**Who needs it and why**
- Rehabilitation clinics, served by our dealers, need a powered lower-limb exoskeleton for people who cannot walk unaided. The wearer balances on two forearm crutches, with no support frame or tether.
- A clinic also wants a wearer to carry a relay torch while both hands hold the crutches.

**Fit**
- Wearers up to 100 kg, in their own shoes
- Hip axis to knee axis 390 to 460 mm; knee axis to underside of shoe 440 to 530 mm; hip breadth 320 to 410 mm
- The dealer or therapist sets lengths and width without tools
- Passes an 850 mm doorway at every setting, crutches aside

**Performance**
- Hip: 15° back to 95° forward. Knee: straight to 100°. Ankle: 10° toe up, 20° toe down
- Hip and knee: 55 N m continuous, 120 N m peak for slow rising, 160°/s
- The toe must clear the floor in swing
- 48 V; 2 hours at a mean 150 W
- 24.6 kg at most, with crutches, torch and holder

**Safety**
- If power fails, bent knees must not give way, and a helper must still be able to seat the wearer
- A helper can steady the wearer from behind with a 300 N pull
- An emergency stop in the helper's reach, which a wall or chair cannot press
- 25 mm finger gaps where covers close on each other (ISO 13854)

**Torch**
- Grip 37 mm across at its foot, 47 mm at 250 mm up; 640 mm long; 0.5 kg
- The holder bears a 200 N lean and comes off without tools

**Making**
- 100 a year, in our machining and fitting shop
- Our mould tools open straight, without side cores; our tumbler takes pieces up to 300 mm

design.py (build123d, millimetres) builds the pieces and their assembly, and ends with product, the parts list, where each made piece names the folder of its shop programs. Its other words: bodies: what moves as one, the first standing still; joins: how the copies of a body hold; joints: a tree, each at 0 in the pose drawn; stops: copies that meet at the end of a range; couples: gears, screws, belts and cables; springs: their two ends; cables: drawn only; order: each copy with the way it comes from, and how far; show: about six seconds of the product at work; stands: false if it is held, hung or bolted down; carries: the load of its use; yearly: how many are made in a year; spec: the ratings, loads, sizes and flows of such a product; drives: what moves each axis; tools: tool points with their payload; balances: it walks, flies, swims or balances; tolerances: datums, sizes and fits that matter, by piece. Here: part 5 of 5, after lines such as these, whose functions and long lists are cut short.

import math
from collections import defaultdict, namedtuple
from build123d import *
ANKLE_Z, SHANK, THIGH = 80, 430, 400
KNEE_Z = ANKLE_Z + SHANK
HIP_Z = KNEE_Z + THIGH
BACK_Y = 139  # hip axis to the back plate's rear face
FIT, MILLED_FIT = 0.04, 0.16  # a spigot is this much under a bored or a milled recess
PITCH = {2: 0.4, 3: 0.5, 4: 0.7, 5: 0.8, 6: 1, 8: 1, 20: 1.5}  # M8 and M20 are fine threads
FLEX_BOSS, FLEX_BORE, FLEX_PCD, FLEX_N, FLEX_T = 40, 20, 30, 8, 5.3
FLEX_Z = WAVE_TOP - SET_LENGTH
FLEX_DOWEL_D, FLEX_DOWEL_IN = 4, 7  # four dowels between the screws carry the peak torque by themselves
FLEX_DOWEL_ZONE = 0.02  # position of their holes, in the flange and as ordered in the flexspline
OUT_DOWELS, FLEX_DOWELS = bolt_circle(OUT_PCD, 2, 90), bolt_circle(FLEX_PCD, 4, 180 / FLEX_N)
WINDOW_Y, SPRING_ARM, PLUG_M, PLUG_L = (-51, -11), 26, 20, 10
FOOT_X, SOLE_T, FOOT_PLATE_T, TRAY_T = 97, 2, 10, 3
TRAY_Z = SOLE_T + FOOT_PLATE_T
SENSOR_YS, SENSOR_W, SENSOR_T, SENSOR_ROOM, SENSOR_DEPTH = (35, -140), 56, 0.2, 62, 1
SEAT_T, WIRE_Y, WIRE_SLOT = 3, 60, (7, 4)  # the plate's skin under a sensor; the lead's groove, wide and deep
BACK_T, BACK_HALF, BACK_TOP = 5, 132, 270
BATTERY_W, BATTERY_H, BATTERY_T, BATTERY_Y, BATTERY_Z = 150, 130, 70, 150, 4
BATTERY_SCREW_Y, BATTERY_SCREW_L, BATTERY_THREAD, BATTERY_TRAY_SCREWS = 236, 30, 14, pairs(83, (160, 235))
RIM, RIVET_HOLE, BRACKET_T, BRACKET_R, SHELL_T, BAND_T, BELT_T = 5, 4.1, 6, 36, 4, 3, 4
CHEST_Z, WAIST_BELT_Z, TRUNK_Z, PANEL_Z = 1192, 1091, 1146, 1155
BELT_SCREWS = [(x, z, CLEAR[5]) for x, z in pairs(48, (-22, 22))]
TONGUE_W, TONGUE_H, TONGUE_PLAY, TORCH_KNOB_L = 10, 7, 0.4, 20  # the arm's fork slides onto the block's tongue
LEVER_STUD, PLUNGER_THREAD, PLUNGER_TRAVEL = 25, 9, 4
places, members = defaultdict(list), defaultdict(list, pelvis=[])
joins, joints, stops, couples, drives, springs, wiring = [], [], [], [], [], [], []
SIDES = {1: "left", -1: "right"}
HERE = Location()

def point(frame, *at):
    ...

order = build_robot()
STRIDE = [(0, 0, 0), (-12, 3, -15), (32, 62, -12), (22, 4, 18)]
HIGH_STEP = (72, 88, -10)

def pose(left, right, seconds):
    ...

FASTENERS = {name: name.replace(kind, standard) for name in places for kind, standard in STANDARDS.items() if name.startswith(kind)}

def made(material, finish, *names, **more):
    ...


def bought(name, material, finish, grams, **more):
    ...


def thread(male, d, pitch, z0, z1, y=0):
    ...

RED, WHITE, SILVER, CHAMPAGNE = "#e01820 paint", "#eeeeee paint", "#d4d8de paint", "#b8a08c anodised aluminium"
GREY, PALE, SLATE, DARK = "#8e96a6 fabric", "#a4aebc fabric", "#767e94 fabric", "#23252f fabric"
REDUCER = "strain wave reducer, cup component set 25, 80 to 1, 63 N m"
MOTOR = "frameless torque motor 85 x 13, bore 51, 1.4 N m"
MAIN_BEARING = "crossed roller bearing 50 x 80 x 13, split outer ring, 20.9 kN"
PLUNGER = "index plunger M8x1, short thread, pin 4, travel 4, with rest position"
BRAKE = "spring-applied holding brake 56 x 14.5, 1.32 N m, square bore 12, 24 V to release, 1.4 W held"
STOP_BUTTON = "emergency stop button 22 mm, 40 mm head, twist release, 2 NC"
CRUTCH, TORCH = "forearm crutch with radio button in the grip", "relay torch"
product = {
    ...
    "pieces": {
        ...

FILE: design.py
        **made("PA12", RED, "Left top cover", "Right top cover", "Left shank cover", "Right shank cover", "Torch socket"),
        **made("PA12", WHITE, "Left arm cover", "Right arm cover", "Waist cover"),
        **made("PA12", "black plastic", "Battery tray"),
        **made("ABS", "#e01820 plastic", "Cap disc"),
        **made("PP", "white plastic", "Trunk shell", "Upper shell", "Lower shell", "Shin shell"),
        **made("rubber", "black rubber", "Sole", "Sensor pad"),
        **made("foam", GREY, "Shin liner"),
        **made("fabric", GREY, "Chest belt", "Waist belt", "Back pad", "Back liner", "Upper band", "Lower flap", "Belt tab", "Chest flap", "Waist flap", "Panel strap", "Upper pad", "Lower pad"),
        **made("fabric", PALE, "Chest panel", "Belt loop", "Upper flap", "Lower band", "Shin pad", "Toe flap", "Lower keeper"),
        **made("fabric", "#dfe2e8 fabric", "Upper keeper"),
        **made("fabric", SLATE, "Shin strap", "Shin flap", "Ankle flap"),
        **made("fabric", DARK, "Ankle loop", "Toe loop", *(name for name in places if name.endswith("binding"))),
        **made("FR4", "green", "Encoder board", "Servo board", "Power board"),
        "Circular spline": bought(REDUCER, "cast iron", "grey steel", 210),
        "Flexspline": bought(REDUCER, "alloy steel", "bright steel", 84),
        "Wave generator": bought(REDUCER, "bearing steel", "bright steel", 126),
        "Stator stack": bought(MOTOR, "laminated silicon steel", "steel", 164),
        "Stator windings": bought(MOTOR, "copper, potted", "copper", 169),
        "Motor rotor": bought(MOTOR, "steel ring with neodymium magnets", "nickel", 120),
        "Main bearing outer": bought(MAIN_BEARING, "bearing steel", "ground steel", 157),
        "Main bearing inner": bought(MAIN_BEARING, "bearing steel", "ground steel", 113),
        "Outer ring shim": bought("shim ring 70 x 80 x 0.3, picked from a set in steps of 0.02", "spring steel", "bright steel", 2.8),
        "Inner ring shim": bought("shim ring 50 x 62 x 0.3, picked from a set in steps of 0.02", "spring steel", "bright steel", 2.5),
        "Brake body": bought(BRAKE, "steel and copper", "zinc steel", 150),
        "Brake disc": bought(BRAKE, "friction lining", "dark grey", 10),
        "Rotor bearing outer": {"bought": "BEARING 6902"},
        "Rotor bearing inner": {"bought": "BEARING 6902"},
        "Output seal": bought("rotary shaft seal 60 x 68 x 4, nbr", "rubber", "black rubber", 5),
        "Motor seal": bought("rotary shaft seal 15 x 24 x 5, nbr", "rubber", "black rubber", 2),
        "Rod seal": bought("miniature rotary lip seal 3 x 6 x 2, nbr", "rubber", "black rubber", 0.1),
        "O ring": {"bought": "ORING 85x1"},
        "Wave washer": bought("wave spring washer for bearing 6902, 27.6 x 23 x 0.3, 40 N", "spring steel", "bright steel", 0.4, flexible=True),
        "Key": bought("parallel key DIN6885 A 4 x 4 x 10, steel C45", "steel C45", "bright steel", 1.2),
        "Shaft circlip": bought("shaft circlip DIN 471 11 x 1, groove 10.5 x 1.1", "spring steel", "blackened spring steel", 0.5, flexible=True),
        "Pin circlip": bought("shaft circlip DIN 471 12 x 1, groove 11.5 x 1.1", "spring steel", "blackened spring steel", 0.5, flexible=True),
        "Pole ring": bought("multipole encoder ring magnet 32 x 22 x 3, 20 poles on its face", "bonded ferrite", "black", 4.6),
        "Lead bush": bought("push-in cable grommet, hole 4.5, bore 3", "silicone", "black rubber", 0.1),
        "Harness grommet": bought("split strain relief grommet, hole 9, grips a cable of 6", "rubber", "black rubber", 0.4),
        "Lead grommet": bought("split strain relief grommet, hole 5.5, grips a cable of 2.5", "rubber", "black rubber", 0.2),
        "Angle magnet": bought("diametric disc magnet 6 x 2.5", "neodymium", "nickel", 0.5),
        "Holder magnet": {"bought": "MAGNET 6x6"},
        "Holder switch": bought("flat reed sensor 23 x 14 x 6 with lead, normally closed", "pa6", "black plastic", 3),
        "Spring plug": bought("hexagon socket screw plug DIN 906 M20 x 1.5", "steel", "blackened steel", 18, threads=thread(True, PLUG_M, PITCH[PLUG_M], 0, -PLUG_L)),
        "Belt washer": bought("penny washer 5.3 x 20 x 1.2", "stainless steel", "stainless steel", 2.8),
        "Ankle bush": bought("flanged composite bush 12 x 14 x 7, flange 20", "steel, lined with bronze and PTFE", "bright steel", 3.35),
        "Eye bush": bought("wrapped composite bush 12 x 14 x 12", "steel, lined with bronze and PTFE", "bright steel", 3.68),
        "Rod bush": bought("sintered bronze bush 3 x 6 x 4", "sintered bronze SINT-A50, oil-soaked", "bronze, brass-coloured", 0.56),
        "Stop dowel": bought("hardened dowel pin 6 m6 x 16, steel, ISO 8734", "hardened steel, 60 HRC", "ground steel", 3.55),
        "Board dowel": bought("hardened dowel pin 3 m6 x 8, steel, ISO 8734", "hardened steel, 60 HRC", "ground steel", 0.44),
        "Winding thermistor": bought("film NTC thermistor 10 k for motor windings, to 200 C, with twin PTFE lead", "polyimide", "brown plastic", 0.04),
        "Clamping lever": bought("adjustable clamping lever M6 x 25, lever 45 mm, zinc", "zinc die casting", "black powder coat", 39, threads=thread(True, 6, 1, 0, -LEVER_STUD)),
        "Plunger body": bought(PLUNGER, "zinc steel", "zinc steel", 5, threads=thread(True, 8, 1, 0, -PLUNGER_THREAD)),
        "Plunger pin": bought(PLUNGER, "steel pin, blackened, with a pa6 knob", "black", 6),
        "Sleeve nut": bought("flanged sleeve nut M6 x 7, flange 18", "stainless steel", "stainless steel", 4, threads=thread(False, 6, 1, -5.5, 1.5)),
        "Thumb screw": bought("nylon knurled thumb screw M6 x 30, with collar, head 24 x 15", "pa6", "black plastic", 5, threads=thread(True, 6, 1, 0, -BATTERY_SCREW_L)),
        "Torch screw": bought("knurled thumb screw M6 x 20, low, head 24 x 5", "zinc steel", "zinc steel", 22, threads=thread(True, 6, 1, 0, -TORCH_KNOB_L)),
        "Board spacer": bought("aluminium round spacer M3 x 5, plain, outside 6", "aluminium", "plain aluminium", 0.3),
        "Sole sensor": bought("force-sensing film sensor 56 x 56, sensing area 51 x 51, 1500 N", "PET", "black plastic", 1),
        "Bus connector": bought("Micro-Fit 8-way angled socket with latching plug, 10.5 A a pin", "pa6", "black plastic", 4),
        "Harness connector": bought("Micro-Fit 8-way upright socket with latching plug, 10.5 A a pin", "pa6", "black plastic", 4),
        "Motor connector": bought("MR30 3-way angled socket with keyed plug, 15 A", "pa6", "yellow plastic", 3),
        "Battery connector": bought("XT60 2-way upright socket with keyed plug, 30 A, 60 A peak", "pa6", "yellow plastic", 7),
        "Brake connector": bought("JST PH 2-way upright socket with keyed plug, 100 V 2 A", "pa6", "white plastic", 0.3),
        "Switch connector": bought("JST PH 2-way upright socket with keyed plug, 100 V 2 A", "pa6", "white plastic", 0.3),
        "Charger connector": bought("XT30 2-way upright socket with keyed plug, 15 A, 30 A peak", "pa6", "yellow plastic", 2),
        "Encoder connector": bought("JST GH 8-way angled socket with latching plug", "pa6", "white plastic", 0.6),
        "Thermistor connector": bought("JST GH 2-way angled socket with latching plug", "pa6", "white plastic", 0.2),
        "Computer connector": bought("JST GH 8-way upright socket with latching plug", "pa6", "white plastic", 0.6),
        "Signal connector": bought("JST GH 4-way upright socket with latching plug", "pa6", "white plastic", 0.4),
        "Damping relay": bought("power relay 29 x 12.7 x 15.7, one changeover contact 16 A, coil 12 V 0.4 W", "pa6", "black plastic", 14),
        "Computer": bought("single-board computer 85 x 56 with CAN and radio, 5 V 5 W", "FR4", "green", 60),
        "Battery": bought("lithium-ion battery pack 48 V 7 Ah, 40 A, with protection board, fuse and thermistor", "PC-ABS", "dark grey plastic", 2200,
                          threads=thread(False, 6, 1, BATTERY_T, BATTERY_T - BATTERY_THREAD, BATTERY_SCREW_Y - BATTERY_Y)),
        "Battery dock": bought("blade connector for a battery pack, 2-way, 40 A", "pa6", "black plastic", 8),
        "Stop button": bought(STOP_BUTTON, "pa6", "black plastic", 14, threads=thread(True, 22, 1.5, -13, -0.5)),
        "Stop button head": bought(STOP_BUTTON, "pa6", "red plastic", 14),
        "Stop button nut": bought(STOP_BUTTON, "pa6", "grey plastic", 4, threads=thread(False, 22, 1.5, -8, -2)),
        "Stop contacts": bought(STOP_BUTTON, "pa6", "grey plastic", 28),
        "Rocker switch": {"bought": "SWITCH rocker"},
        "Charging socket": {"bought": "JACK 5.5x2.1"},
        "Socket nut": {"bought": "ISO4035 M8x1"},
        "Torch handle": bought(TORCH, "aluminium", RED, 260, prop=True),
        "Torch head": bought(TORCH, "aluminium", "#d8bcc8 paint", 240, prop=True),
        "Crutch handle": bought(CRUTCH, "pa6", "black plastic", 290),
        "Crutch shaft": bought(CRUTCH, "aluminium", "black paint", 230),
        "Crutch tip": bought(CRUTCH, "rubber", "black rubber", 70),
        "Crutch button": bought(CRUTCH, "pa6", "red plastic", 10),
        # Cap screws are class 12.9, button and countersunk screws 10.9; all go in with medium threadlocker, which no join names
        **{name: {"bought": standard} for name, standard in FASTENERS.items()},
    },
    "bodies": members,
    "joins": joins,
    # The thigh cuffs are set by their brackets' holes and the shin cuffs in their slots; these settings have no joint
    # Levers and the torch screw can be screwed right out; their ranges are the turn that frees the slide
    "joints": joints,
    "stops": stops,
    "couples": couples,
    "drives": drives,
    "springs": springs,
    # The flange's four dowel holes are reamed in one set-up, and measured from the flexspline's seat and pilot.
    "tolerances": {"Output flange": {"general": "ISO 2768-mK", "datums": [[FLEX_BOSS / 2 - 1, 0, FLEX_Z], [(FLEX_BORE - FIT) / 2, 0, FLEX_Z + FLEX_T / 2]],
                                     "features": [{"at": point(HERE, x, y, FLEX_Z - FLEX_DOWEL_IN / 2), "size": "H7", "position": FLEX_DOWEL_ZONE} for x, y in FLEX_DOWELS]}},
    # Rails:
    #   48 V battery, 40 A fuse in the pack: dock, two leads to power board J1; the charging socket comes in at J7, the rocker switch at J5.
    #   48 V motor, one a leg, each with a 15 A fuse and a 20 A 200 V DC contactor: power board J3 (left) and J2, harness to the hip's servo board,
    #     hip loop on to the knee's, on two pins and two cores of 0.75 mm2 each way. A drive takes 6.3 A at rated torque and full speed,
    #     and its controller holds it to 9 A, which gives the peak torque up to 90 degrees a second: 18 A a leg and 36 A in all, for seconds.
    #     A resistor charges both rails before the contactors close; over 58 V a chopper burns 200 W of braking power.
    #   48 V logic, 1 A fuse: through the rocker switch, in the same eight-core harness with the enable line and the CAN pair.
    #   Each servo board makes its own 12 V for the gates and a hip's relays, 0.3 A, and 3.3 V for its controller, encoders and sole sensors, 0.1 A.
    #   12 V for the contactors, 0.1 A, and 5 V for the computer, 1 A: converters on the power board.
    # Each motor (9.2 A rated, held to 15 A peak): three phase leads to its servo board's J3. There are no fans.
    # Each knee's brake: a twin lead to its servo board's J6, pulsed from the motor rail; it closes when that rail or the enable line drops.
    #   The hips have none, so that a helper can seat a wearer whose knees are locked.
    # Each drive's motor and joint encoders: one eight-core lead from the encoder board to its servo board's J4.
    # Each winding's thermistor: a twin lead to the encoder board's J2, and on in that lead; the controller cuts the current back from 110 C.
    # Each sole's two sensors: one four-core lead to the knee's servo board, J5.
    # Holder switch: a twin lead to the left hip's servo board, J5; it opens when the torch holder is on, so a broken lead limits the hip too.
    # Computer: 5 V, CAN, the tilt sensor and the watchdog line at power board J6.
    # Stop button: a twin lead for each closed contact to power board J4; one drops the contactors, the other the enable line. The watchdog drops both.
    #   Without that line the knee brakes close, and each bridge shorts its motor's windings, which damps the hips.
    #   It also switches the coils of two relays on each hip's board, which that board's own 12 V feeds. Their resting contacts join the three phases, so a dead pack leaves the hips damped.
    #   A servo board does the same by itself when its controller is reset, or when a phase passes 20.6 A.
    "cables": wiring,
    "order": order,
    "show": [*(pose(STRIDE[(k + 2) % 4], STRIDE[k % 4], 0.5) for k in range(7)), pose(STRIDE[0], STRIDE[0], 0.5),
             *(pose(*legs, 0.7) for legs in ((HIGH_STEP, STRIDE[0]), (STRIDE[0], STRIDE[0]), (STRIDE[0], HIGH_STEP), (STRIDE[0], STRIDE[0])))],
    # Each leg moves the leg of a wearer of 100 kg: thigh, shank, and foot with shoe.
    "tools": [{"on": f"{piece}-{k}", "at": [side * FOOT_X, y, z], "payload_kg": kg} for k, side in enumerate(SIDES, 1)
              for piece, y, z, kg in (("Foot tray", -50, TRAY_Z + TRAY_T, 1.9), ("Shin shell", 0, KNEE_Z - 0.43 * SHANK, 4.65), ("Upper shell", 0, HIP_Z - 0.43 * THIGH, 10))],
    "balances": True,  # it walks, but the wearer keeps the balance, on the crutches
    "stands": False,  # it is worn, and the wearer holds the crutches
    "carries": [{"on": ["Foot tray-1", "Foot tray-2"], "newtons": 1000}],  # a wearer of 100 kg
    "spec": {"grams": 24600, "volts": 48, "watts": 150, "run_hours": 2,
             # One cuff passes a drive's peak torque to the leg, and the chest belt that of both hips; a hand leans on the torch post or pulls at a handle.
             "loads": [{"on": "Shin slide-1", "newtons": 1096, "way": [0, -1, 0]}, {"on": "Upper bracket-1", "newtons": 721, "way": [0, 1, 0], "at": point(places["Upper bracket"][0], 0, -BAND_T - SHELL_T, 0)},
                       {"on": "Back plate-1", "newtons": 970, "way": [0, -1, 0], "at": [BELT_SCREWS[0][0], BACK_Y - BACK_T, CHEST_Z]},
                       {"on": "Torch post-1", "newtons": 200, "way": [0, 0, -1]}, {"on": "Handle-1", "newtons": 300, "way": [1, 0, 0]},
                       # At push-off the whole wearer stands on the ball of one foot, with the ankle on its stop.
                       {"on": "Left foot plate-1", "newtons": 1000, "way": [0, 0, 1], "at": [FOOT_X, SENSOR_YS[1], TRAY_Z - SEAT_T]}]},
}
